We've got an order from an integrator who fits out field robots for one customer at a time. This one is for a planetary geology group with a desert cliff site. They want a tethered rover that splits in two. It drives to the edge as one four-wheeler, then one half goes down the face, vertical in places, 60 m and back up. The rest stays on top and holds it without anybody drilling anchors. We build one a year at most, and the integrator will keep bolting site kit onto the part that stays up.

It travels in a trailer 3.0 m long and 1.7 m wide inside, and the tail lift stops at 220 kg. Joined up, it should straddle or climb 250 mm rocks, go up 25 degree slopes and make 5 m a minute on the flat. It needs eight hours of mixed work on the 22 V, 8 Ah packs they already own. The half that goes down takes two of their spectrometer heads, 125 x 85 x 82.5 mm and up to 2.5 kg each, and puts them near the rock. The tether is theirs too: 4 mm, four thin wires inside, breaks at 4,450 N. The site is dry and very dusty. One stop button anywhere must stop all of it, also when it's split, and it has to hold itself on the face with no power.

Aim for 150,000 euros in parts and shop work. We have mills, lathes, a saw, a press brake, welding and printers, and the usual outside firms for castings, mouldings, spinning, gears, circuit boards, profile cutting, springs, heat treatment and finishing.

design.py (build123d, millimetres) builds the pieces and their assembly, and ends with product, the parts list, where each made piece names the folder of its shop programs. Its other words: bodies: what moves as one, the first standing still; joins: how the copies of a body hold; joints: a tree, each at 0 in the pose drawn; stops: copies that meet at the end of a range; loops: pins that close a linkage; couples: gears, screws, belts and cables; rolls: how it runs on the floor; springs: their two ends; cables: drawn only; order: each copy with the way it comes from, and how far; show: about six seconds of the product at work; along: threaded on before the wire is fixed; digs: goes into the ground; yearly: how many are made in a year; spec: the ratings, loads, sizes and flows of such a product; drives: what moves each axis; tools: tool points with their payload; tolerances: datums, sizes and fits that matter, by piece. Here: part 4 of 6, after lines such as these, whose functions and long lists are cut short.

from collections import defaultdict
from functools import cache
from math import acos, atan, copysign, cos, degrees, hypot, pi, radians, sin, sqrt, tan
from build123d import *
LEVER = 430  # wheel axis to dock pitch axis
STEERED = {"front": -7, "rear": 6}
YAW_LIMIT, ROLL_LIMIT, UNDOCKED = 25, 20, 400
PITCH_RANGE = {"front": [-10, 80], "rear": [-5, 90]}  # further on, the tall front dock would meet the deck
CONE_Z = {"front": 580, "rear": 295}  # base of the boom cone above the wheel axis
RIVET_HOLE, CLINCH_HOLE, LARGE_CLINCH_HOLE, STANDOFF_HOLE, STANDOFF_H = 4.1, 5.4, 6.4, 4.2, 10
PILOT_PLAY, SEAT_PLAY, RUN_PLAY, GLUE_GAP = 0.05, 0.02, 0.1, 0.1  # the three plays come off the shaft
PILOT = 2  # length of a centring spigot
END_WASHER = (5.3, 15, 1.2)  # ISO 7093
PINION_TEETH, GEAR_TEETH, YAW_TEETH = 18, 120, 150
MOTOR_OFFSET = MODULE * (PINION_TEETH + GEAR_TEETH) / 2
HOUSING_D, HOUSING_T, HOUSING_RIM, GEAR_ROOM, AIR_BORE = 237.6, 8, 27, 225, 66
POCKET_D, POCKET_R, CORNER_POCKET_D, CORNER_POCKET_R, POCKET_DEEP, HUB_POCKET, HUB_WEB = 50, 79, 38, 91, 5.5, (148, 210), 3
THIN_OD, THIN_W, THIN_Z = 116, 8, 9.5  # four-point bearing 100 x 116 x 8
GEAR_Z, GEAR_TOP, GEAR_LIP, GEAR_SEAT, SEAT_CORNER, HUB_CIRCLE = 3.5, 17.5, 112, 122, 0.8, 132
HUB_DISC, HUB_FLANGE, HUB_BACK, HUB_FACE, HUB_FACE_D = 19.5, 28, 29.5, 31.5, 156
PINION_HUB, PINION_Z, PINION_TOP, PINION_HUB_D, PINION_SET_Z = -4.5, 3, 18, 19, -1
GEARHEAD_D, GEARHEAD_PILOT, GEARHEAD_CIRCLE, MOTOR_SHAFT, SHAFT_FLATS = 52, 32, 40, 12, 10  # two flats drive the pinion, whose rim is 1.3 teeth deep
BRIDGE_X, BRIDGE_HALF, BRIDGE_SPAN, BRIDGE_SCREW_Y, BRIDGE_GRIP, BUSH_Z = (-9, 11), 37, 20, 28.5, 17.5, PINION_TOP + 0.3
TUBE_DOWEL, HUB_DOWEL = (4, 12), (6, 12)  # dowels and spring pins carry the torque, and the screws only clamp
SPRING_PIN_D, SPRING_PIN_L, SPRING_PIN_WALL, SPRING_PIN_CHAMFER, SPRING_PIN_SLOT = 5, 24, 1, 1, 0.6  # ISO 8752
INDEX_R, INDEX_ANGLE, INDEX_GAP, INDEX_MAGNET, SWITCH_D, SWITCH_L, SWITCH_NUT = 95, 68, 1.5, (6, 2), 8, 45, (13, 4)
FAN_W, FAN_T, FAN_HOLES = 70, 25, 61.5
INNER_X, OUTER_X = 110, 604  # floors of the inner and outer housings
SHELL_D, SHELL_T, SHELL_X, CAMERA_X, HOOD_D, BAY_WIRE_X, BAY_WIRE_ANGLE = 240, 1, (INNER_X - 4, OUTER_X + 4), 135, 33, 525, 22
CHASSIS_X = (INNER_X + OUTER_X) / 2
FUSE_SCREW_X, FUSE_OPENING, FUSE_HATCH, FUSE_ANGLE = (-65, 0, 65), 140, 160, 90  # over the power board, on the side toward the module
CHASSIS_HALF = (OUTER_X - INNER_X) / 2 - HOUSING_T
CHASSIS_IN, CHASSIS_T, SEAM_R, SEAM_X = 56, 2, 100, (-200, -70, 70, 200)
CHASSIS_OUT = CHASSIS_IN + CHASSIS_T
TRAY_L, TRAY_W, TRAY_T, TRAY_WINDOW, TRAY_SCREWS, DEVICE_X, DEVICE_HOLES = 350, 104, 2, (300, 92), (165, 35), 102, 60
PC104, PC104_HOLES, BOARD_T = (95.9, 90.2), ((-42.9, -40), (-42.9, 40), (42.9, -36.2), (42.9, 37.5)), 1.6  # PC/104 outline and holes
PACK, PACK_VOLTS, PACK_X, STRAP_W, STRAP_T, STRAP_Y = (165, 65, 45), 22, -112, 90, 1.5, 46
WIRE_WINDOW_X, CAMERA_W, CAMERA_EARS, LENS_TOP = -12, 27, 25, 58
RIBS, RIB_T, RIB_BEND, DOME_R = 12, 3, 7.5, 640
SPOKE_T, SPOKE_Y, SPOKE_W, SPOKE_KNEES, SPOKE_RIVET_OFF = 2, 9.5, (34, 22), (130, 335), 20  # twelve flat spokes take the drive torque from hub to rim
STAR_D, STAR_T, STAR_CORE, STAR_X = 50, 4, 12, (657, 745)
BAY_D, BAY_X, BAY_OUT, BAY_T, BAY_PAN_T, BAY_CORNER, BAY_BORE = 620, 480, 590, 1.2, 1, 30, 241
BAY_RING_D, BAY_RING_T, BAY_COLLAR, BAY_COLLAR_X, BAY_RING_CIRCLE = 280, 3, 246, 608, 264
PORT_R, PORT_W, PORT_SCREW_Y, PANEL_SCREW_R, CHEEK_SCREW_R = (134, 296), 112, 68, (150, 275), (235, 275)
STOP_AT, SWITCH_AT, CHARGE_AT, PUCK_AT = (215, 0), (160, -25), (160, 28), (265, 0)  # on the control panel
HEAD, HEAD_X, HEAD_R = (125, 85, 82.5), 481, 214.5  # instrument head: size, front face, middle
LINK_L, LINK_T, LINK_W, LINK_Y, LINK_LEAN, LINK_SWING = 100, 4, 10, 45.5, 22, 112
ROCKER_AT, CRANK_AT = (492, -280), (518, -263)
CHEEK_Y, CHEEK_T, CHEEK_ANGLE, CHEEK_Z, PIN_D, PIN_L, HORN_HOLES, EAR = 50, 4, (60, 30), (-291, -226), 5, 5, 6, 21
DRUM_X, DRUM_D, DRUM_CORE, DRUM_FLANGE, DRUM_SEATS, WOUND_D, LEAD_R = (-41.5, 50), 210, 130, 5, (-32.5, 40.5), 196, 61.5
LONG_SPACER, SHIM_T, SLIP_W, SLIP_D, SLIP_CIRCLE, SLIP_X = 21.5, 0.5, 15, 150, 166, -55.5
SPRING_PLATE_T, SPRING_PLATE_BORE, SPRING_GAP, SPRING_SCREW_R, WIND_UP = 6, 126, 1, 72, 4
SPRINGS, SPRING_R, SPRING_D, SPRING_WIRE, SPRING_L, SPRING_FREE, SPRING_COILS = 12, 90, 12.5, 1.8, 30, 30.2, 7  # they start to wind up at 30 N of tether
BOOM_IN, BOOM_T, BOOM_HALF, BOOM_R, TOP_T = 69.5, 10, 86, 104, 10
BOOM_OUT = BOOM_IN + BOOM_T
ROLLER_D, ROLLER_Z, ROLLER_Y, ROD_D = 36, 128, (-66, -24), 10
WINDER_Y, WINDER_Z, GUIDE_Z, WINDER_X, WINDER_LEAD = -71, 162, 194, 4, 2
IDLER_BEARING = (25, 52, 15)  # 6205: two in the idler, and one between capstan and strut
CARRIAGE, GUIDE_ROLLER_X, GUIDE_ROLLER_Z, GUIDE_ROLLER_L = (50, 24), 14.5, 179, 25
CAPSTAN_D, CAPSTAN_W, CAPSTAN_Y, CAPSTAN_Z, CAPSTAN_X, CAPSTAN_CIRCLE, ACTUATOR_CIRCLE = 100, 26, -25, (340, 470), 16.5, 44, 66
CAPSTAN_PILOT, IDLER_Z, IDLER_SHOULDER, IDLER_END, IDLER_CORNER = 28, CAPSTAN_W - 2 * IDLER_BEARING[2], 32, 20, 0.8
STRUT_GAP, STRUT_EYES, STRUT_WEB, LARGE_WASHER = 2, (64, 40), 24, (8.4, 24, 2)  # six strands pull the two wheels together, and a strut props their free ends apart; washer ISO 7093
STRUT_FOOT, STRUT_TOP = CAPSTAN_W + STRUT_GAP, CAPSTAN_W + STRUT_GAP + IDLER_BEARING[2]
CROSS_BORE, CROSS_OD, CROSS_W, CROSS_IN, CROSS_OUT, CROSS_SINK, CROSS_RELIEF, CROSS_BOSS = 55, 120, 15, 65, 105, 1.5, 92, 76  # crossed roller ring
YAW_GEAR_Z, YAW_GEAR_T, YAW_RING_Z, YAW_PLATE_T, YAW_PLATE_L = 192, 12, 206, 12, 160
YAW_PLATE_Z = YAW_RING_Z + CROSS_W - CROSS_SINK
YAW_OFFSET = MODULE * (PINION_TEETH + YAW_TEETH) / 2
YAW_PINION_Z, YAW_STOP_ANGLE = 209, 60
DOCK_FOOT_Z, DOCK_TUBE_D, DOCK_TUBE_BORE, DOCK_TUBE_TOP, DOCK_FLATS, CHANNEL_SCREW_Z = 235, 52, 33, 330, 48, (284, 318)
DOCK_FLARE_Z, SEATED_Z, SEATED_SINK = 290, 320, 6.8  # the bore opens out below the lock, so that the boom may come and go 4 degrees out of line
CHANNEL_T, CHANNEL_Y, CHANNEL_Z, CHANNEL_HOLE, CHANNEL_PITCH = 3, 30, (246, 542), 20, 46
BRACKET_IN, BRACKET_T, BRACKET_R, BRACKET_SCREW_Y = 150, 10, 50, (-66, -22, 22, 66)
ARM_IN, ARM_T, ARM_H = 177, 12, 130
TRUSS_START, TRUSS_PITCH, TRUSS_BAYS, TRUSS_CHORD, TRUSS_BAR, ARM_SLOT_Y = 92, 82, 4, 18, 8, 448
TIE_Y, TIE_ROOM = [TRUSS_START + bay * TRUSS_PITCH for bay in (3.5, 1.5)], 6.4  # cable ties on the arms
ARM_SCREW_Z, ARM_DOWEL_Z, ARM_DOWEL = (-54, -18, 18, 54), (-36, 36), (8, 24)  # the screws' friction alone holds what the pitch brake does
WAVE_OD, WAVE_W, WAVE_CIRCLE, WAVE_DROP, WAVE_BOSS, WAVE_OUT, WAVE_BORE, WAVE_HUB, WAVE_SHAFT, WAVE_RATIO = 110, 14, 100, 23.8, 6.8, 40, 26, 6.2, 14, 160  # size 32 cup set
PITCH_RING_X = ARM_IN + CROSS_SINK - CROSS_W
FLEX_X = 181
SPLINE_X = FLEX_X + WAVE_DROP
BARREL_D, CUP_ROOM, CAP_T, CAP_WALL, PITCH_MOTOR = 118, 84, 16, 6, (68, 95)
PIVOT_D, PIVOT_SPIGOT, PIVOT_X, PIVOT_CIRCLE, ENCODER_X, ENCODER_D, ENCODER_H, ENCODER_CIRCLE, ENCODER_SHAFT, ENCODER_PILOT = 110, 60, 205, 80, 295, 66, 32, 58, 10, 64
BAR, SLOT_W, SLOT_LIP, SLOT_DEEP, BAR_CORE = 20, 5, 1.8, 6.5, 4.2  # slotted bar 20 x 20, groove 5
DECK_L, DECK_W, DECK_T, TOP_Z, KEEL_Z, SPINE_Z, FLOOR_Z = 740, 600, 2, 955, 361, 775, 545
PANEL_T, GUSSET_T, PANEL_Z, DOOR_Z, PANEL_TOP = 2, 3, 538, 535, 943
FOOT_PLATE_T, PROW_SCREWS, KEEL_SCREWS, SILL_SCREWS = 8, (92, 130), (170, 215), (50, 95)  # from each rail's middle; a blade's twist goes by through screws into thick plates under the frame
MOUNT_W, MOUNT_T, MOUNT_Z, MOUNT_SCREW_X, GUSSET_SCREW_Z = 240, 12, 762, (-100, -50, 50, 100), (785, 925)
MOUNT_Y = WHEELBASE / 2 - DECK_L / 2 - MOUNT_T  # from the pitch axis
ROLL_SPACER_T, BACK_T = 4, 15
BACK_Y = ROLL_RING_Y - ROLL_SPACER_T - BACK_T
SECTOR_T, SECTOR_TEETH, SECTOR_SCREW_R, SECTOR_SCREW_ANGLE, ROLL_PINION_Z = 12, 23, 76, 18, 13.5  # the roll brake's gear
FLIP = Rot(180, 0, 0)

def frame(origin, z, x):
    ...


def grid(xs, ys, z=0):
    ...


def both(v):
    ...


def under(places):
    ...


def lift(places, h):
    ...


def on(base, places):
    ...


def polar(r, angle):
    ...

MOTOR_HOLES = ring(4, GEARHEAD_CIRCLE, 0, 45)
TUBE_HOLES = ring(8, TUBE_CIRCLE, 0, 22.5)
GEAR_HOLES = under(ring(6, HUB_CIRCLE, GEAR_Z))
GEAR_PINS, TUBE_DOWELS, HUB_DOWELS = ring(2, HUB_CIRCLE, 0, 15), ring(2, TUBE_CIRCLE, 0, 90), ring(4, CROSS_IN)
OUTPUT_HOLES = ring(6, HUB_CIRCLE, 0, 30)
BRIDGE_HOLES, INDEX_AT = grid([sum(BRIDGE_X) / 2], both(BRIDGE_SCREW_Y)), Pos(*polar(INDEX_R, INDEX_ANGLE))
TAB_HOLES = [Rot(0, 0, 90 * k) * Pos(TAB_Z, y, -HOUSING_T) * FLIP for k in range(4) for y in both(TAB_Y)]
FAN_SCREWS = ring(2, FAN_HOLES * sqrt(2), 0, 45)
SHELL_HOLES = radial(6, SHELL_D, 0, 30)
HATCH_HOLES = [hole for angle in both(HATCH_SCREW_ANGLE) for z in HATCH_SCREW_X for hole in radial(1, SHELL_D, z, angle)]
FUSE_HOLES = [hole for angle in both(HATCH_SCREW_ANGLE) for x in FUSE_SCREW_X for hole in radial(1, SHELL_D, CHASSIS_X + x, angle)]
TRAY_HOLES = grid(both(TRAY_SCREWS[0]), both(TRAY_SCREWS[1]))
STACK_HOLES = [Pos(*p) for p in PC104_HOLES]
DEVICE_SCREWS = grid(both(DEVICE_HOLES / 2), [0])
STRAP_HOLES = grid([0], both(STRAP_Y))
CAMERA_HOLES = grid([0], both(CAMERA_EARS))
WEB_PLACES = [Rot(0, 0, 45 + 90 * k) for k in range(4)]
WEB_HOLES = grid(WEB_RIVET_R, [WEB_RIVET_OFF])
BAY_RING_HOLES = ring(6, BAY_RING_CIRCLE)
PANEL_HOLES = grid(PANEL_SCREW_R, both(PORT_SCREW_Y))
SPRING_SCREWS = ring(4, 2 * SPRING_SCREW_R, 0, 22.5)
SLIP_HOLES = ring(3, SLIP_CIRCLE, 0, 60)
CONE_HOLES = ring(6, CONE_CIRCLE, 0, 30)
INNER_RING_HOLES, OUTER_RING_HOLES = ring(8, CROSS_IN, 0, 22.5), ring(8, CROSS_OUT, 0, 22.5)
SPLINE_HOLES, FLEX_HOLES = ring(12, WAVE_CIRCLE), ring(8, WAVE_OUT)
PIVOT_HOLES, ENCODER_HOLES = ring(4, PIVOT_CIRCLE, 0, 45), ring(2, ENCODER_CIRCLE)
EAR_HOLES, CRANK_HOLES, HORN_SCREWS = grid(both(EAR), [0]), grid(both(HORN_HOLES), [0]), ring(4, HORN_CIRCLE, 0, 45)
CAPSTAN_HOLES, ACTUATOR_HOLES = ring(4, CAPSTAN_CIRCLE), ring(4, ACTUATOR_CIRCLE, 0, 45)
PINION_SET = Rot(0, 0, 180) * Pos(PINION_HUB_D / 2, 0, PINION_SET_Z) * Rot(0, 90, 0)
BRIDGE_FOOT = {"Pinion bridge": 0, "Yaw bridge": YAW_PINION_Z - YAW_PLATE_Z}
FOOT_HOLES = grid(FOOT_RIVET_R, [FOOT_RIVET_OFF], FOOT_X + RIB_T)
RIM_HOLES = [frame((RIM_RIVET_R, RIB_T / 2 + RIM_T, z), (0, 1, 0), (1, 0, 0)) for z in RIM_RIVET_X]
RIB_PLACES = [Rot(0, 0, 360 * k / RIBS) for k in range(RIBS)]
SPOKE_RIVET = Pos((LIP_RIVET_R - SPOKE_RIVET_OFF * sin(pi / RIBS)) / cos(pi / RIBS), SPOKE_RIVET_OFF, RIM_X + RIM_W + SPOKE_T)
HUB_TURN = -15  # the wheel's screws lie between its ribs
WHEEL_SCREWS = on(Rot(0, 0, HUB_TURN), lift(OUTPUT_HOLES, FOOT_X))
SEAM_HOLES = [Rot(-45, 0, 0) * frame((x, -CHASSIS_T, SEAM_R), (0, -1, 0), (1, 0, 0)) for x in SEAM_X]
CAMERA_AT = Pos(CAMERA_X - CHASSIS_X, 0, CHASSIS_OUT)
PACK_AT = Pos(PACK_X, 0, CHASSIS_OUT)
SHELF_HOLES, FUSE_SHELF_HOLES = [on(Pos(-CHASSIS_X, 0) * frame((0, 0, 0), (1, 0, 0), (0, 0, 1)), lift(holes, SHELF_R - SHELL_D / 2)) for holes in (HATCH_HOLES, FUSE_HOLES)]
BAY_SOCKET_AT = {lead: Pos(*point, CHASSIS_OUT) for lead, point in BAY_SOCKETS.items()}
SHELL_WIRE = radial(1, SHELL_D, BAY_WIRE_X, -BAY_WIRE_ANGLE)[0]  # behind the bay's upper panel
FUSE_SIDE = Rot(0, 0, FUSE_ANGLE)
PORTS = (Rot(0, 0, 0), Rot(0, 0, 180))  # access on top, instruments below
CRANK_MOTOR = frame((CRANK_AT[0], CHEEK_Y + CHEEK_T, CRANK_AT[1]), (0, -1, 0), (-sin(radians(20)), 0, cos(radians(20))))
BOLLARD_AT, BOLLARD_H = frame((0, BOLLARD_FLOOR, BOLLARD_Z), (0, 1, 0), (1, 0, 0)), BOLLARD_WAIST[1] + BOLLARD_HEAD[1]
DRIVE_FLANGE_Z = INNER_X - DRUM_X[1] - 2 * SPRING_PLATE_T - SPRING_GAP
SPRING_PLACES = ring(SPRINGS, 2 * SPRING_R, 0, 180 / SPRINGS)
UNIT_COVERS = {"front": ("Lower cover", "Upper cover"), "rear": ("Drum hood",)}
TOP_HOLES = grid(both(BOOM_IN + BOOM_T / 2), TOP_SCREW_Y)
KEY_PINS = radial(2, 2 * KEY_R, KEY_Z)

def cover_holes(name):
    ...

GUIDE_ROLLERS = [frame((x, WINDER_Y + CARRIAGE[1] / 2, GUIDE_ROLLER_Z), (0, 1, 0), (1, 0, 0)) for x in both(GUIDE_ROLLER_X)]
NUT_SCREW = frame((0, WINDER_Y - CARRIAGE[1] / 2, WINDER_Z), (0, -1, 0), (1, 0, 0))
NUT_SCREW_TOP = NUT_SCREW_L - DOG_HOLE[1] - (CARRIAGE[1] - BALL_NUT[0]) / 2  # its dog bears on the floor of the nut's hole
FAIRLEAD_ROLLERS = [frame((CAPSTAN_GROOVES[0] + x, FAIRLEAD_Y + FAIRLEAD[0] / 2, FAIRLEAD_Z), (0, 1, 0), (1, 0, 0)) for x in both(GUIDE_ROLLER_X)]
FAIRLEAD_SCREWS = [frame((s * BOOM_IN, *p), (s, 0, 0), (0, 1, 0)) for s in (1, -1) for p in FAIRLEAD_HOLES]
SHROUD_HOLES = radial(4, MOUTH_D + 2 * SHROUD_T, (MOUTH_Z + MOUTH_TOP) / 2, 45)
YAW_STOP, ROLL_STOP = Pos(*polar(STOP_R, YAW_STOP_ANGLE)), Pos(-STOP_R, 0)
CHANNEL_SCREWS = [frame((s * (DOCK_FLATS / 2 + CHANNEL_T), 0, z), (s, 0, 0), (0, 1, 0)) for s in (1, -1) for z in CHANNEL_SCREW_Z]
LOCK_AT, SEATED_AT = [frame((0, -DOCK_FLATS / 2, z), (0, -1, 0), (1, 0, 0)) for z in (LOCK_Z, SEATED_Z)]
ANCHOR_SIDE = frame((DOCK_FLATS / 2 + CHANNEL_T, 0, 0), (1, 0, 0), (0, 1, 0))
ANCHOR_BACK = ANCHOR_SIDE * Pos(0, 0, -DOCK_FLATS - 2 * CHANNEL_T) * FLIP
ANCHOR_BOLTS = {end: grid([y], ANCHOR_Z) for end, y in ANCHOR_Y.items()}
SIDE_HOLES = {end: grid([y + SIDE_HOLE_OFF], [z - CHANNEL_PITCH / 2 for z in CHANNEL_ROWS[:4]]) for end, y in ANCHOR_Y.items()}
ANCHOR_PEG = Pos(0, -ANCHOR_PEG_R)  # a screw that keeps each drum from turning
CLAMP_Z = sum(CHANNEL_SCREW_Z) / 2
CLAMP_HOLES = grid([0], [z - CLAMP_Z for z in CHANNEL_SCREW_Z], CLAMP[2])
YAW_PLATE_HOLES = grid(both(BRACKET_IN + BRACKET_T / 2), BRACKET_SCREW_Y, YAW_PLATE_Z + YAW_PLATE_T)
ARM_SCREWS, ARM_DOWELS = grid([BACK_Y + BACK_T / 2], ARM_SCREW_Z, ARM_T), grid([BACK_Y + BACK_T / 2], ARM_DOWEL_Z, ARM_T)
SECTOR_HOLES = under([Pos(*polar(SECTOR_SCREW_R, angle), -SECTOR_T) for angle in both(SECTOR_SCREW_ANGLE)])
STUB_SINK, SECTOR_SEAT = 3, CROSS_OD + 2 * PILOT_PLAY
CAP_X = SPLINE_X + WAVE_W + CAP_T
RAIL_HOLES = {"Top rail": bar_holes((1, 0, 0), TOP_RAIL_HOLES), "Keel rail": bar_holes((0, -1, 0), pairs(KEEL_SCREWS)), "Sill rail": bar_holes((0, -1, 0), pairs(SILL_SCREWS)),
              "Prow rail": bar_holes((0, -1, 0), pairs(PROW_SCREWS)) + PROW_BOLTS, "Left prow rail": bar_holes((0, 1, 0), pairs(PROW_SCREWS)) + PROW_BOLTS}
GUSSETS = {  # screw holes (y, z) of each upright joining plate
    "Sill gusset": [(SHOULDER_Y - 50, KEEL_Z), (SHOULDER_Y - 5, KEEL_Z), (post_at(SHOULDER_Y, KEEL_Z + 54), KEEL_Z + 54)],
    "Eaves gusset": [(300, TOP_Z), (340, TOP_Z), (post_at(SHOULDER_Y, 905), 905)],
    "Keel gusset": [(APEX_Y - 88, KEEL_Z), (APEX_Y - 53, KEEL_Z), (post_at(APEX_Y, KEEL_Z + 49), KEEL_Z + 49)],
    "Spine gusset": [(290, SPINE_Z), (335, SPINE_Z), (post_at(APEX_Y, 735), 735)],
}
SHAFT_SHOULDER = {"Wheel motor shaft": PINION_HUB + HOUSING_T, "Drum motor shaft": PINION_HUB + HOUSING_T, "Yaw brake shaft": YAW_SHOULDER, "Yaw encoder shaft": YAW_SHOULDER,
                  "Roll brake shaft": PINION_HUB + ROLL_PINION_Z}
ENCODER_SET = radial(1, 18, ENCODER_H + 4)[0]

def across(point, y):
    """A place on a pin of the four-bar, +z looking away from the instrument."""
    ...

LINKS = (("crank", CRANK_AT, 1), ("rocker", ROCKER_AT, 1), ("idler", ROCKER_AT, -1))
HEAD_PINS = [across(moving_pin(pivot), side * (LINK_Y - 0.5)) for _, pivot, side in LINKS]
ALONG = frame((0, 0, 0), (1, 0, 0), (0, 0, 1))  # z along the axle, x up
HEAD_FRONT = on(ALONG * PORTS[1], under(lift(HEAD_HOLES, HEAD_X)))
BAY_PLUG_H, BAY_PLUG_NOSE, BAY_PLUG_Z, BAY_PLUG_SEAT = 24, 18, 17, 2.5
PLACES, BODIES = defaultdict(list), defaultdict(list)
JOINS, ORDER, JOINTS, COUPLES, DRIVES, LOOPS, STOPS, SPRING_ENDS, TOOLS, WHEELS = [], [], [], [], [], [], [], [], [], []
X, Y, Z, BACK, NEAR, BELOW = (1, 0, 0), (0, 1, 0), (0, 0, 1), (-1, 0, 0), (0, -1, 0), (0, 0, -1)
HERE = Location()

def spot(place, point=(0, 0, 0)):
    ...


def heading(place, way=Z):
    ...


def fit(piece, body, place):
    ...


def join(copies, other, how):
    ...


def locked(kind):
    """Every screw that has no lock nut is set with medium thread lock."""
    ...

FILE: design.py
class Stage:
    """A sub-assembly and the steps that build it; a way is given in the axes of the place."""

    def __init__(self, name, body):
        self.name, self.body, self.steps = name, body, []

    def step(self, copies, way, travel):
        self.steps.append({"put": copies, "from": way, "travel": travel} if self.steps else {"put": copies})

    def sideways(self, piece, places, rise, way, travel, up=Z):
        """Pieces that are brought in along the first place's way, and then set down."""
        copies = [fit(piece, self.body, place) for place in places]
        self.steps.append({"put": copies, "path": [[round(length * v, 3) for v in heading(places[0], w)] for w, length in ((up, rise), (way, travel))]})
        return copies

    def several(self, piece, places, way=Z, travel=40, body=None):
        copies, batches = [fit(piece, body or self.body, place) for place in places], defaultdict(list)
        for copy, place in zip(copies, places):
            batches[tuple(round(v, 6) + 0.0 for v in heading(place, way))].append(copy)
        for direction, batch in batches.items():
            self.step(batch, list(direction), travel)
        return copies

    def put(self, piece, place, way=Z, travel=40, body=None):
        return self.several(piece, [place], way, travel, body)[0]

    def unit(self, parts, place, way=Z, travel=40):
        """The parts of one bought unit, as {piece: body}."""
        copies = [fit(piece, body or self.body, place) for piece, body in parts.items()]
        self.step(copies, heading(place, way), travel)
        return copies

    def screws(self, kind, base, holes, above=0, body=None, travel=3):
        """Fasteners such as "Cap screw M4x16", their heads so far above the holes' places."""
        return self.several(locked(kind), on(base, lift(holes, above)), Z, float(kind.split("x")[-1]) + travel, body)

    def clinch(self, sheet, places, kind="Clinch nut"):
        join(self.several(kind, places, Z, 4), sheet, "press")

    def bush(self, sheet, kind, places):
        join(self.several(kind, places, Z, 10), sheet, "snap")

    def add(self, stage, place, way=Z, travel=60):
        ORDER.append({"group": stage.name, "steps": stage.steps})
        self.step(["@" + stage.name], heading(place, way), travel)


def joint(name, base, body, place, way=Z, kind="hinge", **words):
    JOINTS.append({"name": name, "type": kind, "on": base, "moves": body, "at": spot(place), "axis": heading(place, way), **words})


def driven(name, motor, rated, peak, speed, brake=True):
    DRIVES.append({"joint": name, "by": motor[:2], "rated": rated, "peak": peak, "speed": speed, "brake": brake})


def thin_bearing(stage, place, outer, inner, way):
    return stage.unit({"Thin bearing outer ring": outer, "Thin bearing inner ring": inner}, place, way, 25)


def geared_motor(name, case, shaft, base, at, pinion_at):
    """A motor, brake or encoder with its pinion; gives the stage, the unit's two parts and the pinion."""
    stage, rotor = Stage(name + " motor", base), name + " pinion"
    parts = [fit(case, base, at), fit(shaft, rotor, pinion_at * Pos(0, 0, PINION_HUB - SHAFT_SHOULDER[shaft]))]
    stage.step(parts, None, 0)
    pinion = stage.put("Pinion", pinion_at, Z, 30, rotor)
    stage.screws("Set screw M3x4", pinion_at, [PINION_SET], 4 - (PINION_HUB_D - SHAFT_FLATS + SEAT_PLAY) / 2, rotor)
    joint(rotor, base, rotor, pinion_at)
    return stage, parts, pinion


def fit_bridge(stage, kind, pinion_at):
    bridge = Stage(f"{kind.lower()} {len(PLACES[kind]) + 1}", stage.body)
    seat = bridge.put(kind, pinion_at)
    join([bridge.put("Journal bush", pinion_at * Pos(0, 0, BUSH_Z), BELOW, 10)], seat, "press")
    stage.add(bridge, pinion_at, Z, 40)
    stage.screws("Cap screw M6x25", pinion_at, BRIDGE_HOLES, BRIDGE_FOOT[kind] + BRIDGE_GRIP)


def fit_switch(stage, kind, wall, sink, body=None):
    """A barrel switch, screwed so far into the wall at that place and locked."""
    stage.put(kind, wall * Pos(0, 0, -sink), Z, sink + 3, body)
    stage.put("Switch nut", wall, Z, SWITCH_L, body)


SPUR_RATIO = GEAR_TEETH / PINION_TEETH


def build_drive(name, at, body, output, motor, turn=0):
    """The housing with its motor, and the output with its gear, as two stages."""
    housing, rotor = Stage(name + " housing", body), Stage(name + " output", output)
    shell = housing.put("Drive housing", at)
    join([housing.put("Drive seal", at, Z, 15)], shell, "press")
    join([housing.put("Felt ring", at, Z, 10)], shell, "glue")
    axis = at * Pos(MOTOR_OFFSET, 0)
    stage, parts, pinion = geared_motor(name, motor + " case", motor + " shaft", body, axis * Pos(0, 0, -HOUSING_T), axis * Rot(0, 0, 180 / PINION_TEETH))
    housing.add(stage, at, BELOW, 40)
    housing.screws("Button screw M5x16", axis, MOTOR_HOLES)
    fit_bridge(housing, "Pinion bridge", axis)
    out = at * Rot(0, 0, turn)
    hub = rotor.put("Output hub", out)
    if name.endswith("boom"):  # the boom turns without end, and finds its zero once a turn
        fit_switch(housing, "Index switch", at * INDEX_AT * Pos(0, 0, -HOUSING_T) * FLIP, HOUSING_T + HUB_BACK - HUB_WEB - INDEX_GAP)
        join([rotor.put("Index magnet", out * INDEX_AT * Pos(0, 0, HUB_BACK - HUB_WEB), BELOW, 15)], hub, "glue")
    join(thin_bearing(rotor, at * Pos(0, 0, THIN_Z), output, body, BELOW)[:1], hub, "press")
    gear = rotor.put("Gear", out, BELOW, 20)
    rotor.screws("Cap screw M4x20", out, GEAR_HOLES, -4.4)
    pins = rotor.several("Gear pin", on(out, under(lift(GEAR_PINS, GEAR_Z + 1.5))), Z, SPRING_PIN_L + 4)
    join(pins, gear, "press")
    join(pins, hub, "press")
    sense = 1 if name.endswith("boom") else -1  # the boom's joint turns the housing, not the gear
    COUPLES.append({"follows": name + " pinion", "drive": name, "ratio": sense * SPUR_RATIO, "between": [pinion, gear]})
    driven(name, parts, *((120, 240, 14) if motor == "Wheel motor" else (64, 150, 35)))  # rated, that is 0.08 and 0.11 N m at the motor, near 5000 rpm
    return housing, rotor


def build_wheel(name, at):
    wheel = Stage(name, name)
    wheel.put("Wheel hub", at)
    ribs = wheel.several("Wheel rib", on(at, RIB_PLACES), Z, 60)
    wheel.several("Wheel spoke", on(at, RIB_PLACES), Z, 170)
    wheel.screws("Rivet 4x9", at, [p * h for p in RIB_PLACES for h in FOOT_HOLES], SPOKE_T)
    wheel.several("Rim segment", on(at * Rot(0, 0, 180 / RIBS), RIB_PLACES), X, 100)
    wheel.screws("Rivet 4x6", at, [p * h for p in RIB_PLACES for h in RIM_HOLES])
    wheel.screws("Rivet 4x3.5", at, [p * SPOKE_RIVET for p in RIB_PLACES])
    wheel.put("Nose star", at * Pos(0, 0, STAR_X[0] - STAR_T), BELOW, 30)
    wheel.put("Nose star", at * Pos(0, 0, STAR_X[1]), Z, 25)
    wheel.screws("Cap screw M8x110", at, [Pos(0, 0, STAR_X[1] + STAR_T)])
    wheel.put("Lock nut M8", at * Pos(0, 0, STAR_X[0] - STAR_T) * FLIP, Z, 25)
    WHEELS.append([name, *ribs])
    return wheel


def fit_boards(stage, sheet, at, thickness, kind):
    """A board stack or a power board on the sheet whose near face is at that place."""
    if kind == "Board stack":
        stage.put(kind, at, Z, 20)
        stage.screws("Button screw M3x6", at, under(STACK_HOLES), thickness)
    else:
        join(stage.several("Standoff", on(at, lift(STACK_HOLES, -thickness)), BELOW, 12), sheet, "press")
        stage.put(kind, at * Pos(0, 0, STANDOFF_H - thickness), Z, 20)
        stage.screws("Button screw M3x6", at, STACK_HOLES, STANDOFF_H - thickness + BOARD_T)


def fit_device(stage, at, thickness, kind):
    stage.put(kind, at, Z, 20)
    stage.screws("Button screw M3x6", at, under(DEVICE_SCREWS), thickness)


def fit_pack(stage, at):
    stage.put("Battery pack", at, Z, 20)
    stage.put("Battery strap", at, Z, 60)
    stage.screws("Button screw M4x8", at, STRAP_HOLES, STRAP_T)


def build_deployer(stage, name, half, body):
    """The four-bar that swings an instrument out of its bay and down."""
    face, link_of = half * ALONG * PORTS[1], {kind: f"{name} {kind}" for kind, _, _ in LINKS}
    stage.put("Motor cheek", half, X, 20)
    stage.put("Idler cheek", half, X, 20)
    stage.screws("Button screw M4x6", face, under(grid(CHEEK_SCREW_R, both(PORT_SCREW_Y), BAY_X)))
    horn = half * across(CRANK_AT, CHEEK_Y + CHEEK_T) * FLIP
    motor = [fit("Crank motor case", body, half * CRANK_MOTOR), fit("Crank motor horn", link_of["crank"], horn)]
    stage.step(motor, heading(half, Y), 12)
    stage.screws("Cap screw M3x6", half * CRANK_MOTOR, under(EAR_HOLES), 2)
    for kind, pivot, side in LINKS:
        root = half * across(pivot, side * LINK_Y)
        stage.put("Crank" if kind == "crank" else "Rocker", root, BELOW, 10, link_of[kind])
        if kind == "crank":
            stage.screws("Button screw M3x10", root, under(CRANK_HOLES), 0, link_of[kind])
        else:
            stage.put(locked("Shoulder screw"), root * Pos(0, 0, LINK_T + PIN_L), Z, 15, link_of[kind])
        joint(name if kind == "crank" else link_of[kind], body, link_of[kind], half * Pos(pivot[0], side * LINK_Y, pivot[1]), NEAR, **({"range": [0, LINK_SWING]} if kind == "crank" else {}))
    head = stage.put("Instrument", half, X, 100, name + " head")
    stage.several(locked("Shoulder screw"), on(half, lift(HEAD_PINS, PIN_L)), Z, 15, name + " head")
    stage.put("Instrument plate", face, BELOW, 10, name + " head")
    stage.screws("Button screw M3x8", half, HEAD_FRONT, 2, name + " head")
    joint(name + " head", link_of["crank"], name + " head", half * HEAD_PINS[0])
    LOOPS.extend({"between": [link_of[kind], name + " head"], "at": spot(half * pin), "axis": heading(half * pin)} for (kind, _, _), pin in list(zip(LINKS, HEAD_PINS))[1:])
    driven(name, motor, 3, 6, 30)
    TOOLS.append({"on": head, "at": spot(half, (HEAD_X + HEAD[2] / 2, 0, -HEAD_R - HEAD[0] / 2)), "payload_kg": 1})


def build_bay(name, half, body, end):
    at, bay, face = half * ALONG, Stage(name + " bay", body), Stage(name + " bay face", body)
    rivets = [p * h for p in WEB_PLACES for h in WEB_HOLES]
    bay.put("Bay pan", at)
    bay.put("Bay ring", at, Z, 20)
    bay.screws("Rivet 4x4", at, BAY_RING_HOLES, BAY_OUT + BAY_RING_T)
    for place in on(at, WEB_PLACES):
        web = Stage(f"bay web {len(PLACES['Bay web']) + 1}", body)
        sheet = web.put("Bay web", place)
        join(web.sideways("Clinch nut", on(place, lift(WEB_HOLES, BAY_X + 2 * BAY_T)), 4, Y, 20), sheet, "press")
        bay.add(web, place, BELOW, 120)
    bay.screws("Rivet 4x2.2", at, rivets, BAY_OUT)
    sheet = face.put("Bay face", at)
    for port in PORTS[:1] if end == "front" else PORTS:
        face.clinch(sheet, on(at * port, lift(PANEL_HOLES, BAY_X + BAY_T)))
    if end == "front":
        build_deployer(face, name.split()[1] + " instrument", half, body)
    else:
        face.put("Access panel", at * PORTS[1], BELOW, 10)
        face.screws("Button screw M4x6", at * PORTS[1], under(lift(PANEL_HOLES, BAY_X - BAY_T)))
    bay.add(face, at, BELOW, 120)
    bay.screws("Button screw M4x6", at, under(lift(rivets, BAY_X)))
    return bay


def fit_with_nut(stage, kind, at, thickness, nut="Button nut"):
    stage.put(kind, at, Z, 55)
    stage.put(nut, at * Pos(0, 0, -thickness) * FLIP, Z, 50)


def fit_socket(stage, kind, face, thickness):
    """A panel socket, from behind the sheet whose near face is at that place."""
    stage.put(kind, face * Pos(0, 0, -thickness), BELOW, 15)
    stage.put("Panel nut", face, Z, 15)


def build_controls(name, at):
    panel, outside = Stage(name + " controls", name.split()[0] + " body"), lambda point: at * Pos(*point, BAY_X - BAY_T) * FLIP
    panel.put("Control panel", at)
    fit_with_nut(panel, "Stop button", outside(STOP_AT), BAY_T)
    fit_with_nut(panel, "Main switch", outside(SWITCH_AT), BAY_T)
    fit_with_nut(panel, "Puck aerial", outside(PUCK_AT), BAY_T, "Panel nut")
    fit_socket(panel, "Charge socket", outside(CHARGE_AT), BAY_T)
    return panel


def bay_leads(end, side):
    """The leads of a bay, each with the place of its plug on the top rib; the inner plugs are turned to pass the outer ones."""
    leads = (["controls", "aerial"] if side == "left" else []) + (["crank", "instrument"] if end == "front" else [])
    turn = {"controls": -35, "crank": 35}
    return {lead: BAY_SOCKET_AT[lead] * Pos(0, 0, BAY_PLUG_SEAT) * Rot(0, 0, turn.get(lead, 0)) for lead in leads}


TRAYS = {"right": (("Board stack", "Servo controller", "Servo controller"), (None, "Inertial unit", "Radio")),
         "left": (("Power board", "Servo controller", "Servo controller"), ("Tether converter", "Instrument controller", "Instrument controller"))}
OUTWARD = Pos(0, 0, -TRAY_T) * FLIP  # the power board's tray is turned over, so that the board faces its hatch
RIB_TURNS = {"top": HERE, "near": Rot(90, 0, 0), "bottom": Rot(0, 180, 0), "far": Rot(-90, 0, 0)}


def fit_tab_screws(unit, housing):
    for k in range(0, len(TAB_HOLES), 2):
        unit.sideways(locked("Cap screw M4x10"), on(housing, lift(TAB_HOLES[k:k + 2], CHASSIS_T)), 13, (*polar(1, 30), 0) if k == 2 else X, 70)  # the second pair passes the index switch


def build_half(unit, end, side, half):
    """Chassis, wheel drive, electrics, shell, bay and wheel on one side of a unit."""
    name, body, at, middle = f"{end} {side}", f"{end} body", half * ALONG, half * Pos(CHASSIS_X, 0, 0)
    inner, outer = at * Pos(0, 0, INNER_X) * Rot(0, 180, 0), at * Pos(0, 0, OUTER_X)
    chassis, plugs = Stage(name + " chassis", body), bay_leads(end, side)
    for face, turn in RIB_TURNS.items():
        rib, battery = Stage(f"{name} {face} rib", body), face in ("top", "bottom")
        sheet = rib.put("Battery rib" if battery else "Side rib", middle * turn)
        nuts = (on(PACK_AT, STRAP_HOLES) + (on(CAMERA_AT, CAMERA_HOLES) + SHELF_HOLES if face == "top" else [])) if battery else lift(TRAY_HOLES, CHASSIS_OUT)
        rib.clinch(sheet, on(middle * turn, under(lift(nuts, -CHASSIS_T))))
        for row in (FUSE_SHELF_HOLES[:3], FUSE_SHELF_HOLES[3:]) if (side, face) == ("left", "near") else ():  # brought in along the rib, under the shelves
            join(rib.sideways("Clinch nut", on(middle * turn, under(lift(row, -CHASSIS_T))), 4, X, CHASSIS_HALF + FUSE_HATCH / 2), sheet, "press")
        for lead in plugs if face == "top" else ():
            fit_socket(rib, "Aerial socket" if lead == "aerial" else "Bay socket", middle * BAY_SOCKET_AT[lead], CHASSIS_T)
        chassis.add(rib, middle * turn, Z, 60)
    chassis.screws("Rivet 4x4", middle, [Rot(90 * k, 0, 0) * h for k in range(4) for h in SEAM_HOLES])
    unit.add(chassis, at, Z, 300)
    fit_tab_screws(unit, inner)

    wheel = name + " wheel"
    housing, output = build_drive(wheel, outer, body, wheel, "Wheel motor", HUB_TURN)
    housing.put("Short spacer", outer, Z, 35)
    housing.add(output, outer, Z, 35)
    spindle = housing.put("Spindle", outer, Z, 40)
    housing.screws("Cap screw M4x16", outer, under(TUBE_HOLES), HOUSING_T)
    if side == "right":  # a fan blows toward its struts: the right one into the body, the left one out of it
        housing.put("Fan", outer * Pos(0, 0, -HOUSING_T - FAN_T), BELOW, 20)
    else:
        housing.put("Fan", outer * Pos(0, 0, -HOUSING_T) * FLIP, Z, 20)
    housing.screws("Cap screw M4x30", outer, under(FAN_SCREWS), HOUSING_T + FAN_T)
    join([housing.put("Air filter", outer * Pos(0, 0, -PILOT), Z, 40)], spindle, "press")
    unit.add(housing, at, Z, 260)
    fit_tab_screws(unit, outer)
    joint(wheel, body, wheel, outer)

    for face, (boards, *devices) in zip(("near", "far"), TRAYS[side]):
        tray, seat = Stage(f"{name} {face} tray", body), middle * RIB_TURNS[face] * Pos(0, 0, CHASSIS_OUT) * FLIP
        top = seat * OUTWARD if boards == "Power board" else seat
        sheet = tray.put("Avionics tray", top)
        if face == "near":
            fit_boards(tray, sheet, top, TRAY_T, boards)
        elif boards:
            fit_device(tray, seat, TRAY_T, boards)
        for x, device in zip(both(DEVICE_X), devices):
            if end == "front" or device != "Instrument controller":
                fit_device(tray, seat * Pos(x, 0), TRAY_T, device)
        unit.add(tray, seat, BELOW, 100)
        unit.screws("Button screw M4x8", seat, under(TRAY_HOLES), TRAY_T)
    for face in ("top", "bottom"):
        fit_pack(unit, middle * RIB_TURNS[face] * PACK_AT)
    unit.put("Body camera", middle * CAMERA_AT, Z, 70)
    unit.screws("Button screw M4x8", middle * CAMERA_AT, CAMERA_HOLES, 2)
    unit.bush(unit.put("Left shell" if side == "left" else "Body shell", at, Z, 540), "Shell bush", [at * SHELL_WIRE])
    unit.screws("Button screw M4x10", at * Pos(0, 0, INNER_X + HOUSING_T / 2), SHELL_HOLES)
    unit.put("Lens hood", middle * CAMERA_AT * Pos(0, 0, LENS_TOP), Z, 15)
    unit.add(build_bay(name, half, body, end), at, Z, 170)
    unit.screws("Button screw M4x12", at * Pos(0, 0, OUTER_X - HOUSING_T / 2), SHELL_HOLES, (BAY_COLLAR - SHELL_D) / 2)
    if side == "left":  # through this panel's port the bay's leads are fed into the shell's bush, and through the hatch they are plugged in
        unit.add(build_controls(name, at), at, BELOW, 55)
    else:
        unit.put("Access panel", at, BELOW, 10)
    unit.screws("Button screw M4x6", at, under(lift(PANEL_HOLES, BAY_X - BAY_T)))
    for lead, place in plugs.items():
        unit.put("Aerial plug" if lead == "aerial" else "Bay plug", middle * place, Z, 70)
    unit.sideways("Body hatch", [at], 40, Y, 400, X)
    unit.screws("Button screw M4x8", at, HATCH_HOLES, SHELL_T)
    if side == "left":
        unit.put("Fuse hatch", at * FUSE_SIDE, X, 60)
        unit.screws("Button screw M4x8", at * FUSE_SIDE, FUSE_HOLES, SHELL_T)
    unit.add(build_wheel(wheel, at), at, Z, 180)
    unit.screws("Cap screw M5x16", at, WHEEL_SCREWS, 0, wheel)


def fit_guide_rollers(stage, places):
    for place in places:
        name = f"guide roller {len(PLACES['Guide roller']) + 1}"
        stage.put("Guide roller", place, Z, 10, name)
        stage.put(locked("Long shoulder screw"), place * Pos(0, 0, GUIDE_ROLLER_L), Z, 40)
        joint(name, stage.body, name, place)


def build_tether_handling(unit, at, cheeks):
    """Rollers, level winder, fairlead and tension capstan between the front boom's cheeks."""
    boom, pin = "front boom", lambda y, z, x=0: at * frame((x, y, z), X, Y)
    outside = [Pos(0, 0, BOOM_OUT), Pos(0, 0, -BOOM_OUT) * FLIP]
    for k, y in enumerate(ROLLER_Y):
        roller, name = Stage(f"tether roller {k + 1}", boom), f"tether roller {k + 1}"
        roller.put("Winder rod", pin(y, ROLLER_Z))
        roller.put("Tether roller", pin(y, ROLLER_Z), Z, 145, name)
        unit.add(roller, at, Z, 480)
        unit.screws("Cap screw M5x20", pin(y, ROLLER_Z), outside)
        joint(name, boom, name, pin(y, ROLLER_Z))

    guide, slide = Stage("winder guide", "winder carriage"), at * Pos(WINDER_X, 0, 0)
    carriage, ends = guide.put("Winder carriage", slide), [x - WINDER_X for x in both(BOOM_IN - CARRIAGE[0] / 2)]
    fit_guide_rollers(guide, on(slide, GUIDE_ROLLERS))
    guide.put("Winder rod", pin(WINDER_Y, GUIDE_Z), Z, 100, boom)
    unit.add(guide, at, NEAR, 80)
    unit.screws("Cap screw M5x20", pin(WINDER_Y, GUIDE_Z), outside)
    face = at * frame((-BOOM_OUT, WINDER_Y, WINDER_Z), X, Z)
    winder = [fit("Winder motor case", boom, face), fit("Winder screw", "winder screw", face), fit("Winder nut", "winder carriage", pin(WINDER_Y, WINDER_Z, WINDER_X))]
    unit.step(winder, heading(at, BACK), 165)
    unit.screws("Cap screw M3x8", face, under(EAR_HOLES), 2)
    unit.put(locked("Nut screw"), slide * NUT_SCREW * Pos(0, 0, NUT_SCREW_TOP), Z, 10, "winder carriage")
    outer, inner = unit.unit({"Winder bearing outer ring": boom, "Winder bearing inner ring": "winder screw"}, pin(WINDER_Y, WINDER_Z, BOOM_IN), Z, 15)
    join([outer], cheeks[1], "press")
    join([inner], winder[1], "press")
    joint("level winder", boom, "winder carriage", pin(WINDER_Y, WINDER_Z, WINDER_X), kind="slide", range=ends)
    STOPS.extend({"joint": "level winder", "at": limit, "between": [carriage, cheek]} for limit, cheek in zip(ends, cheeks))
    joint("winder screw", boom, "winder screw", face)
    COUPLES.append({"follows": "winder screw", "drive": "level winder", "ratio": -360 / WINDER_LEAD, "between": [winder[1], winder[2]], "unit": True})
    driven("level winder", winder, 300, 600, 5, False)

    lower, upper = [at * frame((CAPSTAN_X, CAPSTAN_Y, z), BACK, Y) for z in CAPSTAN_Z]
    capstan, idler, wheel = Stage("capstan", "capstan"), Stage("capstan idler", boom), Stage("capstan idler wheel", "capstan idler")
    motor = capstan.unit({"Capstan motor case": boom, "Capstan motor flange": None}, lower * Pos(0, 0, -3))
    stub = capstan.put("Capstan wheel", lower, Z, 15)
    capstan.screws("Cap screw M5x30", lower, CAPSTAN_HOLES, CAPSTAN_W - 5.4)
    join(capstan.unit({"Idler bearing outer ring": boom, "Idler bearing inner ring": None}, lower * Pos(0, 0, STRUT_FOOT), Z, 20)[1:], stub, "press")
    capstan.put("Capstan strut", at * frame((CAPSTAN_X - STRUT_FOOT, CAPSTAN_Y, CAPSTAN_Z[0]), BACK, Z), Z, 20, boom)
    idler.put("Idler axle", upper)
    rim = wheel.put("Idler wheel", upper)
    for z in (IDLER_Z, IDLER_Z + IDLER_BEARING[2]):
        join(wheel.unit({"Idler bearing outer ring": None, "Idler bearing inner ring": boom}, upper * Pos(0, 0, z), Z, 35)[:1], rim, "press")
    idler.add(wheel, upper, Z, 55)
    idler.put("Idler spacer", upper * Pos(0, 0, CAPSTAN_W), Z, 20)
    capstan.add(idler, upper, BELOW, 20)
    capstan.put("Large washer", upper * Pos(0, 0, STRUT_TOP), Z, 12, boom)
    capstan.screws("Cap screw M8x16", upper, [Pos(0, 0, STRUT_TOP + LARGE_WASHER[2])], 0, boom)
    unit.add(capstan, at, NEAR, 130)
    unit.screws("Cap screw M5x20", lower, under(ACTUATOR_HOLES), BOOM_OUT - CAPSTAN_X)
    unit.screws("Cap screw M5x18", upper, under(ACTUATOR_HOLES), BOOM_OUT - CAPSTAN_X)
    joint("capstan", boom, "capstan", lower)
    joint("capstan idler", boom, "capstan idler", upper)
    driven("capstan", motor, 35, 70, 60)

    fairlead = Stage("fairlead", boom)
    fairlead.put("Fairlead bar", at)
    fit_guide_rollers(fairlead, on(at, FAIRLEAD_ROLLERS))
    unit.add(fairlead, at, NEAR, 45)
    unit.screws("Cap screw M4x20", at, FAIRLEAD_SCREWS, BOOM_T)


def build_unit(end):
    """One two-wheeled rover, from its centre tube outward."""
    at, size = UNIT_AT[end], "Tall" if end == "front" else "Short"
    body, boom, drive, reel = f"{end} body", f"{end} boom", f"{end} drum drive", f"{end} drum"
    axle, halves = at * ALONG, {"right": at, "left": at * Rot(0, 0, 180)}
    right, left = [half * ALONG * Pos(0, 0, INNER_X) * Rot(0, 180, 0) for half in halves.values()]
    unit, drum = Stage(f"{end} unit", body), Stage(f"{end} drum", reel)
    tube, ends = unit.put("Centre tube", axle), [axle * turn for turn in (HERE, FLIP)]
    join(unit.several("Tube dowel", [way * p for way in ends for p in lift(TUBE_DOWELS, INNER_X + PILOT - TUBE_DOWEL[1] / 2)], Z, 10), tube, "press")

    spool = drum.put("Drum", axle)
    join(thin_bearing(drum, axle * Pos(0, 0, DRUM_SEATS[0] - THIN_W), reel, body, BELOW)[:1], spool, "press")
    slip = axle * Pos(0, 0, DRUM_X[0]) * FLIP
    drum.unit({"Slip ring housing": reel, "Slip ring sleeve": body}, slip, Z, 15)
    drum.screws("Cap screw M3x6", slip, SLIP_HOLES, 2)
    drum.put("Spring plate", axle * Pos(0, 0, DRUM_X[1]), Z, 15)
    drum.screws("Cap screw M4x10", axle, SPRING_SCREWS, DRUM_X[1] + SPRING_PLATE_T)
    join([drum.put("Wind-up sensor", axle * Pos(SPRING_SCREW_R + 1, 0, DRUM_X[1]), Z, 15)], spool, "glue")
    drum.put("Drum bollard", axle * BOLLARD_AT, Z, 15)
    drum.screws("Countersunk screw M6x10", axle, [BOLLARD_AT], BOLLARD_H)
    drum.steps.append({"put": [fit("Wound tether", reel, axle)], "in_place": "wound"})
    join(drum.steps[-1]["put"], spool, "linked")
    unit.add(drum, axle, BELOW, 180)
    join(thin_bearing(unit, axle * Pos(0, 0, DRUM_SEATS[1]), reel, body, Z)[:1], spool, "press")
    unit.steps[-1]["travel"] = 80
    for k in range(2):
        foot = axle * Pos(0, 0, DRUM_SEATS[1] + THIN_W + k * (LONG_SPACER + SHIM_T))
        unit.put("Peel shim", foot, Z, 70)
        unit.put("Long spacer", foot * Pos(0, 0, SHIM_T), Z, 70)
    coils = on(axle * Pos(0, 0, DRUM_X[1] + SPRING_PLATE_T + SPRING_GAP / 2), [p * Pos(0, -SPRING_L / 2) * Rot(-90, 0, 0) for p in SPRING_PLACES])
    for copy, place in zip(unit.several("Tension spring", coils, NEAR, 20, reel), coils):
        SPRING_ENDS.append({"copy": copy, "from": [reel, spot(place)], "to": [drive, spot(place, (0, 0, SPRING_L))], "window": True})

    right_housing, output = build_drive(drive, right, body, drive, "Drum motor")
    cheek = Stage(f"{end} bearing cheek", boom)
    cheeks = [None, cheek.put(size + " bearing cheek", at * frame((BOOM_IN, 0, 0), X, Y))]
    join(cheek.unit({"Boom bearing outer ring": boom, "Boom bearing inner ring": drive}, right * Pos(0, 0, HUB_FACE), Z, 15)[:1], cheeks[1], "press")
    output.add(cheek, right, Z, 15)
    collar = output.put("Drive flange", right, Z, 20)
    output.screws("Cap screw M5x20", right, OUTPUT_HOLES, DRIVE_FLANGE_Z - 5.4)
    second = right * Pos(0, 0, DRIVE_FLANGE_Z) * Rot(0, 0, 180)
    output.put("Spring plate", second, Z, 15)
    output.screws("Cap screw M4x12", second, SPRING_SCREWS, SPRING_PLATE_T)
    join([output.put("Wind-up magnet", second * Pos(SPRING_SCREW_R + 1, 0), Z, 15)], collar, "glue")
    unit.add(output, axle, Z, 70)

    left_housing, output = build_drive(boom, left, body, boom, "Wheel motor")
    side = at * frame((-BOOM_OUT, 0, 0), X, Y)
    cheeks[0] = output.put(size + " drive cheek", side, Z, 15)
    output.screws("Cap screw M5x14", left, OUTPUT_HOLES, INNER_X - BOOM_IN - 5.4)
    output.put("Peel shim", left * Pos(0, 0, THIN_Z + THIN_W), Z, 30, body)
    output.put("Long spacer", left * Pos(0, 0, THIN_Z + THIN_W + SHIM_T), Z, 30, body)
    output.unit({"Slip ring housing": boom, "Slip ring sleeve": body}, axle * Pos(0, 0, -BOOM_IN), Z, 15)
    output.screws("Cap screw M3x8", axle * Pos(0, 0, -BOOM_IN), SLIP_HOLES, 2)
    unit.add(output, axle, BELOW, 70)
    for housing, place in ((right_housing, right), (left_housing, left)):
        unit.put("Short spacer", place, BELOW, 20)
        unit.add(housing, place, BELOW, 40)
        unit.screws("Cap screw M4x16", place, under(TUBE_HOLES), HOUSING_T)
    joint(boom, boom, body, left)
    joint(drive, body, drive, right)
    joint(f"{end} tension", drive, reel, right, range=[-WIND_UP, WIND_UP])

    unit.body = boom
    if end == "front":
        build_tether_handling(unit, at, cheeks)
    top, base = Stage(f"{end} boom top", boom), at * Pos(0, 0, CONE_Z[end])
    top.put("Boom top", base)
    cone = top.put("Boom cone", base, Z, 25)
    join(top.several("Key pin", on(base, KEY_PINS), Z, 28), cone, "press")
    top.screws("Cap screw M5x20", base, under(CONE_HOLES), TOP_T)
    stem = top.put("Boom tube", base, Z, 50)
    tip = top.put("Boom tip", base, Z, 35)
    join([cone, tip], stem, "glue")
    unit.add(top, base, Z, 30)
    unit.screws("Button screw M5x20", base, TOP_HOLES)
    for cover in UNIT_COVERS[end]:
        for half in halves.values():
            unit.put(cover, half, Y, 110)
            unit.screws("Button screw M4x8", half, cover_holes(cover))

    unit.body = body
    for side, half in halves.items():
        build_half(unit, end, side, half)
    return unit, tip


def fit_encoder(stage, at, fixed, turning, screw):
    stage.unit({"Joint encoder body": fixed, "Joint encoder hub": turning}, at, Z, 45)
    stage.screws(screw, at, ENCODER_HOLES, 3, fixed)
    stage.screws("Set screw M3x4", at, [ENCODER_SET], -SEAT_PLAY / 2, turning)


def fit_crossed_ring(stage, face, outer, inner, kind="Joint bearing"):
    """Bolts a crossed roller ring into its seat in the face at that place."""
    at = face * Pos(0, 0, -CROSS_SINK)
    stage.unit({kind + " outer ring": outer, kind + " inner ring": inner}, at, Z, 15)
    stage.screws("Cap screw M5x20", at, OUTER_RING_HOLES, CROSS_W - 5.4, outer)


def fit_ties(stage, arm, at, side):
    ties = [fit("Cable tie", stage.body, at * frame((side * ARM_IN, y, ARM_H / 2 - TRUSS_CHORD), (0, -side, 0), (side, 0, 0))) for y in TIE_Y]
    stage.steps.append({"put": ties, "in_place": "tied"})
    join(ties, arm, "tie")

def build_anchor(end, turning):
    """The two drums round which the tether's end is lapped."""
    anchor, side = Stage(f"{end} tether anchor", f"{end} receptacle"), turning * ANCHOR_SIDE
    through = Pos(0, 0, -DOCK_FLATS - 2 * CHANNEL_T) * FLIP
    sheet = anchor.put("Anchor cheek", side * Pos(0, 0, -DOCK_FLATS - CHANNEL_T)) if end == "front" else anchor.put("Anchor channel", turning)
    anchor.bush(sheet, "Anchor bush", [side * SIDE_HOLES[end][1] * through])
    anchor.several("Anchor drum", on(side, lift(ANCHOR_BOLTS[end], -DOCK_FLATS / 2 - CHANNEL_T)), BACK, 80)
    if end == "front":
        anchor.put("Anchor cheek", side, Z, 10)
    anchor.screws("Cap screw M8x65", side, ANCHOR_BOLTS[end])
    anchor.several("Lock nut M8", [side * bolt * through for bolt in ANCHOR_BOLTS[end]], Z, 15)
    anchor.screws("Button screw M5x12", side, [bolt * ANCHOR_PEG for bolt in ANCHOR_BOLTS[end]])
    return anchor


def build_dock(end):
    """Receptacle, inner bracket, pitch pivots, fork and roll joint."""
    at, size, steer = DOCK_AT[end], "Tall" if end == "front" else "Short", STEERED[end]
    fork, bracket, receptacle = f"{end} fork", f"{end} bracket", f"{end} receptacle"
    still, turning = at * Pos(0, 0, CONE_Z[end] - LEVER), UNIT_AT[end] * Pos(0, 0, CONE_Z[end])
    top = YAW_PLATE_Z + YAW_PLATE_T

    yaw, funnel = Stage(f"{end} yaw joint", bracket), Stage(f"{end} funnel", receptacle)
    yaw.put("Yaw plate", still)
    pin = yaw.put("Stop post", still * YAW_STOP * Pos(0, 0, YAW_PLATE_Z) * FLIP, Z, 15)
    yaw.screws("Cap screw M8x20", still, [YAW_STOP], top)
    seat = Pos(0, 0, YAW_PLATE_Z + CROSS_SINK) * FLIP
    yaw.step([fit("Yaw bearing outer ring", bracket, still * seat), fit("Yaw bearing inner ring", receptacle, turning * seat)], heading(still, BELOW), 35)
    yaw.screws("Cap screw M5x20", still * seat, OUTER_RING_HOLES, CROSS_W - 5.4)
    pinions = []
    for kind, x in (("Yaw brake", YAW_OFFSET), ("Yaw encoder", -YAW_OFFSET)):
        mesh = still * Pos(x, 0, YAW_PINION_Z) * Rot(0, 0, (180 - steer * YAW_TEETH) / PINION_TEETH) * FLIP
        stage, parts, pinion = geared_motor(f"{end} {kind.lower()}", kind + " case", kind + " shaft", bracket, still * Pos(x, 0, top) * FLIP, mesh)
        yaw.add(stage, still, Z, 50)
        yaw.screws("Button screw M5x20", still * Pos(x, 0, YAW_PLATE_Z), under(MOTOR_HOLES))
        pinions.append((f"{end} {kind.lower()} pinion", pinion, parts))
    fit_bridge(yaw, "Yaw bridge", still * Pos(YAW_OFFSET, 0, YAW_PINION_Z) * FLIP)
    gear = yaw.put("Yaw gear", turning, BELOW, 25, receptacle)
    COUPLES.extend({"follows": name, "drive": f"{end} yaw", "ratio": YAW_TEETH / PINION_TEETH, "between": [pinion, gear]} for name, pinion, _ in pinions)
    funnel.put("Dock cone", turning)
    funnel.put("Cone shroud", turning, BELOW, 190)
    funnel.screws("Button screw M4x8", turning, SHROUD_HOLES)
    yaw.add(funnel, turning, BELOW, 20)
    yaw.put("Dock tube", turning, Z, 25, receptacle)
    yaw.screws("Cap screw M5x55", turning, INNER_RING_HOLES, DOCK_FOOT_Z, receptacle)
    fit_switch(yaw, "Seated switch", turning * SEATED_AT, SEATED_SINK, receptacle)
    yaw.add(build_anchor(end, turning), turning, Z, 100)
    yaw.screws("Button screw M5x10", turning, CHANNEL_SCREWS[:2], 0, receptacle)
    clamp = turning * ANCHOR_BACK * Pos(0, -CLAMP_Z)
    yaw.put("Tether clamp", clamp, Z, 10, receptacle)
    yaw.screws("Cap screw M5x18", clamp, CLAMP_HOLES, 0, receptacle)
    low, high = -YAW_LIMIT - steer, YAW_LIMIT - steer
    joint(f"{end} yaw", bracket, receptacle, at, range=[low, high], holds_by=pinions[0][2])
    STOPS.extend({"joint": f"{end} yaw", "at": limit, "between": [gear, pin]} for limit in (low, high))

    right, left, rotor = at * frame((0, 0, 0), X, Y), at * frame((0, 0, 0), BACK, Y), f"{end} pitch rotor"
    arm, motor = Stage(f"{end} drive arm", fork), Stage(f"{end} pitch motor", fork)
    fit_ties(arm, arm.put("Drive arm", right * Pos(0, 0, ARM_IN)), at, 1)
    fit_crossed_ring(arm, right * Pos(0, 0, ARM_IN) * FLIP, fork, bracket)
    arm.put("Pitch hub", right, BELOW, 30, bracket)
    dowelled = Stage(f"{end} driven side", bracket)
    sheet = dowelled.put(size + " bracket side", right * Pos(0, 0, BRACKET_IN))
    join(dowelled.several("Hub dowel", on(right, lift(HUB_DOWELS, PITCH_RING_X - 0.2 - HUB_DOWEL[1])), Z, 15), sheet, "press")
    arm.add(dowelled, right, BELOW, 15)
    arm.screws("Cap screw M5x25", right, under(lift(INNER_RING_HOLES, BRACKET_IN)), 0, bracket)
    wave = right * Pos(0, 0, SPLINE_X)
    cup = arm.put("Flexspline", wave, Z, 20, bracket)
    arm.screws("Cap screw M8x20", right, FLEX_HOLES, FLEX_X + WAVE_BOSS, bracket)
    arm.put("Pitch barrel", right, Z, 40)
    arm.put("Circular spline", wave, Z, 25)
    face = right * Pos(0, 0, CAP_X) * FLIP
    motor.put("Pitch cap", right)
    parts = motor.unit({"Pitch motor case": fork, "Pitch motor shaft": rotor}, face, BELOW, 35)
    motor.screws("Button screw M5x16", face, MOTOR_HOLES, CAP_WALL)
    plug = motor.put("Wave generator", wave, BELOW, 25, rotor)
    motor.put("End washer", wave * FLIP, Z, 10, rotor)
    motor.screws("Button screw M5x12", wave, [FLIP], END_WASHER[2], rotor)
    arm.add(motor, right, Z, 35)
    arm.screws("Cap screw M5x55", right, SPLINE_HOLES, CAP_X)
    joint(f"{end} pitch", fork, bracket, at, BACK, range=PITCH_RANGE[end])
    joint(rotor, fork, rotor, wave, BELOW)
    COUPLES.append({"follows": rotor, "drive": f"{end} pitch", "ratio": -WAVE_RATIO, "between": [plug, cup], "unit": True})
    driven(f"{end} pitch", parts, 178, 372, 20)  # lifting the module asks 190 N m at the start and 130 on average; the brake slips at 480, and the reducer bears 484 again and again, and 892 at a blow

    idle, cheek = Stage(f"{end} encoder arm", fork), Stage(f"{end} pivot", bracket)
    fit_ties(idle, idle.put("Encoder arm", left * Pos(0, 0, ARM_IN)), at, -1)
    housing = idle.put("Pivot housing", left, Z, 20)
    outer, inner = idle.unit({"Pivot bearing outer ring": fork, "Pivot bearing inner ring": bracket}, left * Pos(0, 0, ARM_IN), BELOW, 20)
    idle.put("Encoder tube", left, Z, 15)
    idle.screws("Cap screw M5x30", left, PIVOT_HOLES, PIVOT_X + 4)
    shaft = cheek.put("Pivot shaft", left)
    cheek.put(size + " bracket side", left * Rot(0, 0, 180) * Pos(0, 0, BRACKET_IN), BELOW, 15)
    cheek.screws("Cap screw M5x20", left, under(lift(INNER_RING_HOLES, BRACKET_IN)))
    idle.add(cheek, left, BELOW, 170)
    JOINS.extend([[outer, housing, "press"], [inner, shaft, "press"]])
    fit_encoder(idle, left * Pos(0, 0, ENCODER_X), fork, bracket, "Cap screw M3x8")

    dock, back, mount = Stage(f"{end} dock", fork), at * frame((0, BACK_Y, 0), Y, BACK), at * frame((0, MOUNT_Y, 0), Y, BACK)
    slab = dock.put("Mounting plate", mount, body="module")
    dock.put("Roll stub", mount * Pos(0, 0, STUB_SINK) * FLIP, Z, 15, "module")
    dock.screws("Button screw M5x20", mount, [HERE], MOUNT_T, "module")
    fit_crossed_ring(dock, mount * FLIP, "module", fork)
    sector = dock.put("Roll sector", mount, BELOW, 20, "module")
    dock.screws("Cap screw M5x16", mount, SECTOR_HOLES, -5.4, "module")
    dock.put("Roll spacer", back * Pos(0, 0, BACK_T), BELOW, 70)
    rear = Stage(f"{end} back plate", fork)
    sheet = rear.put("Back plate", back)
    pin = rear.put("Stop post", back * ROLL_STOP * Pos(0, 0, BACK_T), Z, 15)
    rear.screws("Cap screw M8x20", back, under([ROLL_STOP]))
    axis = back * Pos(YAW_OFFSET, 0)
    stage, brake, pinion = geared_motor(f"{end} roll brake", "Roll brake case", "Roll brake shaft", fork, axis, axis * Pos(0, 0, ROLL_PINION_Z) * Rot(0, 0, 180 / PINION_TEETH))
    rear.add(stage, back, BELOW, 40)
    rear.screws("Button screw M5x25", axis, MOTOR_HOLES, BACK_T)
    COUPLES.append({"follows": f"{end} roll brake pinion", "drive": f"{end} roll", "ratio": YAW_TEETH / PINION_TEETH, "between": [pinion, sector]})
    dock.add(rear, back, BELOW, 60)
    dock.screws("Cap screw M5x25", back, under(INNER_RING_HOLES), -5.4)
    fit_encoder(dock, back * FLIP, fork, "module", "Cap screw M3x10")
    for stage, side in ((arm, right), (idle, left)):
        join(dock.several("Arm dowel", on(side * Pos(0, 0, ARM_IN), lift(ARM_DOWELS, -ARM_DOWEL[1] - 0.5)), Z, 15), sheet, "press")
        dock.add(stage, side, Z, 30)
        dock.screws("Cap screw M8x30", side * Pos(0, 0, ARM_IN), ARM_SCREWS)
    dock.add(yaw, still, Z, 250)
    dock.screws("Cap screw M5x25", still, YAW_PLATE_HOLES, 0, bracket)
    joint(f"{end} roll", "module", fork, back, range=[-ROLL_LIMIT, ROLL_LIMIT], holds_by=brake)  # 33 N m; one dock's brake is opened while the rover drives, and an empty dock's is shut
    STOPS.extend({"joint": f"{end} roll", "at": limit, "between": [pin, slab]} for limit in both(ROLL_LIMIT))
    return dock, mount, turning


BARS = []  # (stage, place, length) of each slotted bar


def signed(v, sx, sy):
    return Vector(sx * Vector(v).X, sy * Vector(v).Y, Vector(v).Z)


def mirrored(places, sx, sy):
    return [frame(signed(p.position, sx, sy), signed(heading(p), sx, sy), signed(heading(p, X), sx, sy)) for p in places]


def fit_bar(stage, piece, place, length, way, travel=40):
    bar = Stage(f"{piece.lower()} {len(PLACES[piece]) + 1}", "module")
    bar.put(piece, place)
    BARS.append((bar, place, length))
    stage.add(bar, HERE, way, travel)
    return bar


def slot_screws(stage, kind, places, grip):
    """Screws through a plate into slot nuts, which wait in the nearest bar."""
    for place in places:
        seat = place * Pos(0, 0, -grip - SLOT_LIP)

        def distance(bar):
            p = (bar[1].inverse() * seat).position
            return hypot(p.X, p.Y, max(abs(p.Z) - bar[2] / 2, 0))

        bar, axis, length = min(BARS, key=distance)
        nut = fit("Slot nut", "module", frame(seat.position, heading(seat), heading(axis)))
        if len(bar.steps) == 1:
            bar.step([], heading(axis), length + 10)
        bar.steps[1]["put"].append(nut)
    stage.screws(kind, HERE, places)


def fit_gusset(stage, name, sx, sy, x):
    """An upright joining plate on the face of the bars at sx * x."""
    place = frame((sx * (x if sx == sy else x + GUSSET_T), 0, 0), (sy, 0, 0), (0, sy, 0))
    stage.put(name, place, Z if sx == sy else BELOW, 10)
    slot_screws(stage, "Button screw M5x8", [frame((sx * (x + GUSSET_T), sy * y, z), (sx, 0, 0), Y) for y, z in GUSSETS[name]], GUSSET_T)


def fit_under(stage, name, sx, sy):
    """A thick plate under the frame."""
    face = KEEL_Z - BAR / 2
    stage.put(name, frame((0, 0, face - (FOOT_PLATE_T if sx == sy else 0)), (0, 0, sx * sy), (sx, 0, 0)), BELOW if sx == sy else Z, 10)


def screw_down(stage, rail, place):
    """Four screws through a bottom rail into the plates under it."""
    stage.screws("Cap screw M5x20", place, RAIL_HOLES[rail][:4], -SLOT_DEEP)
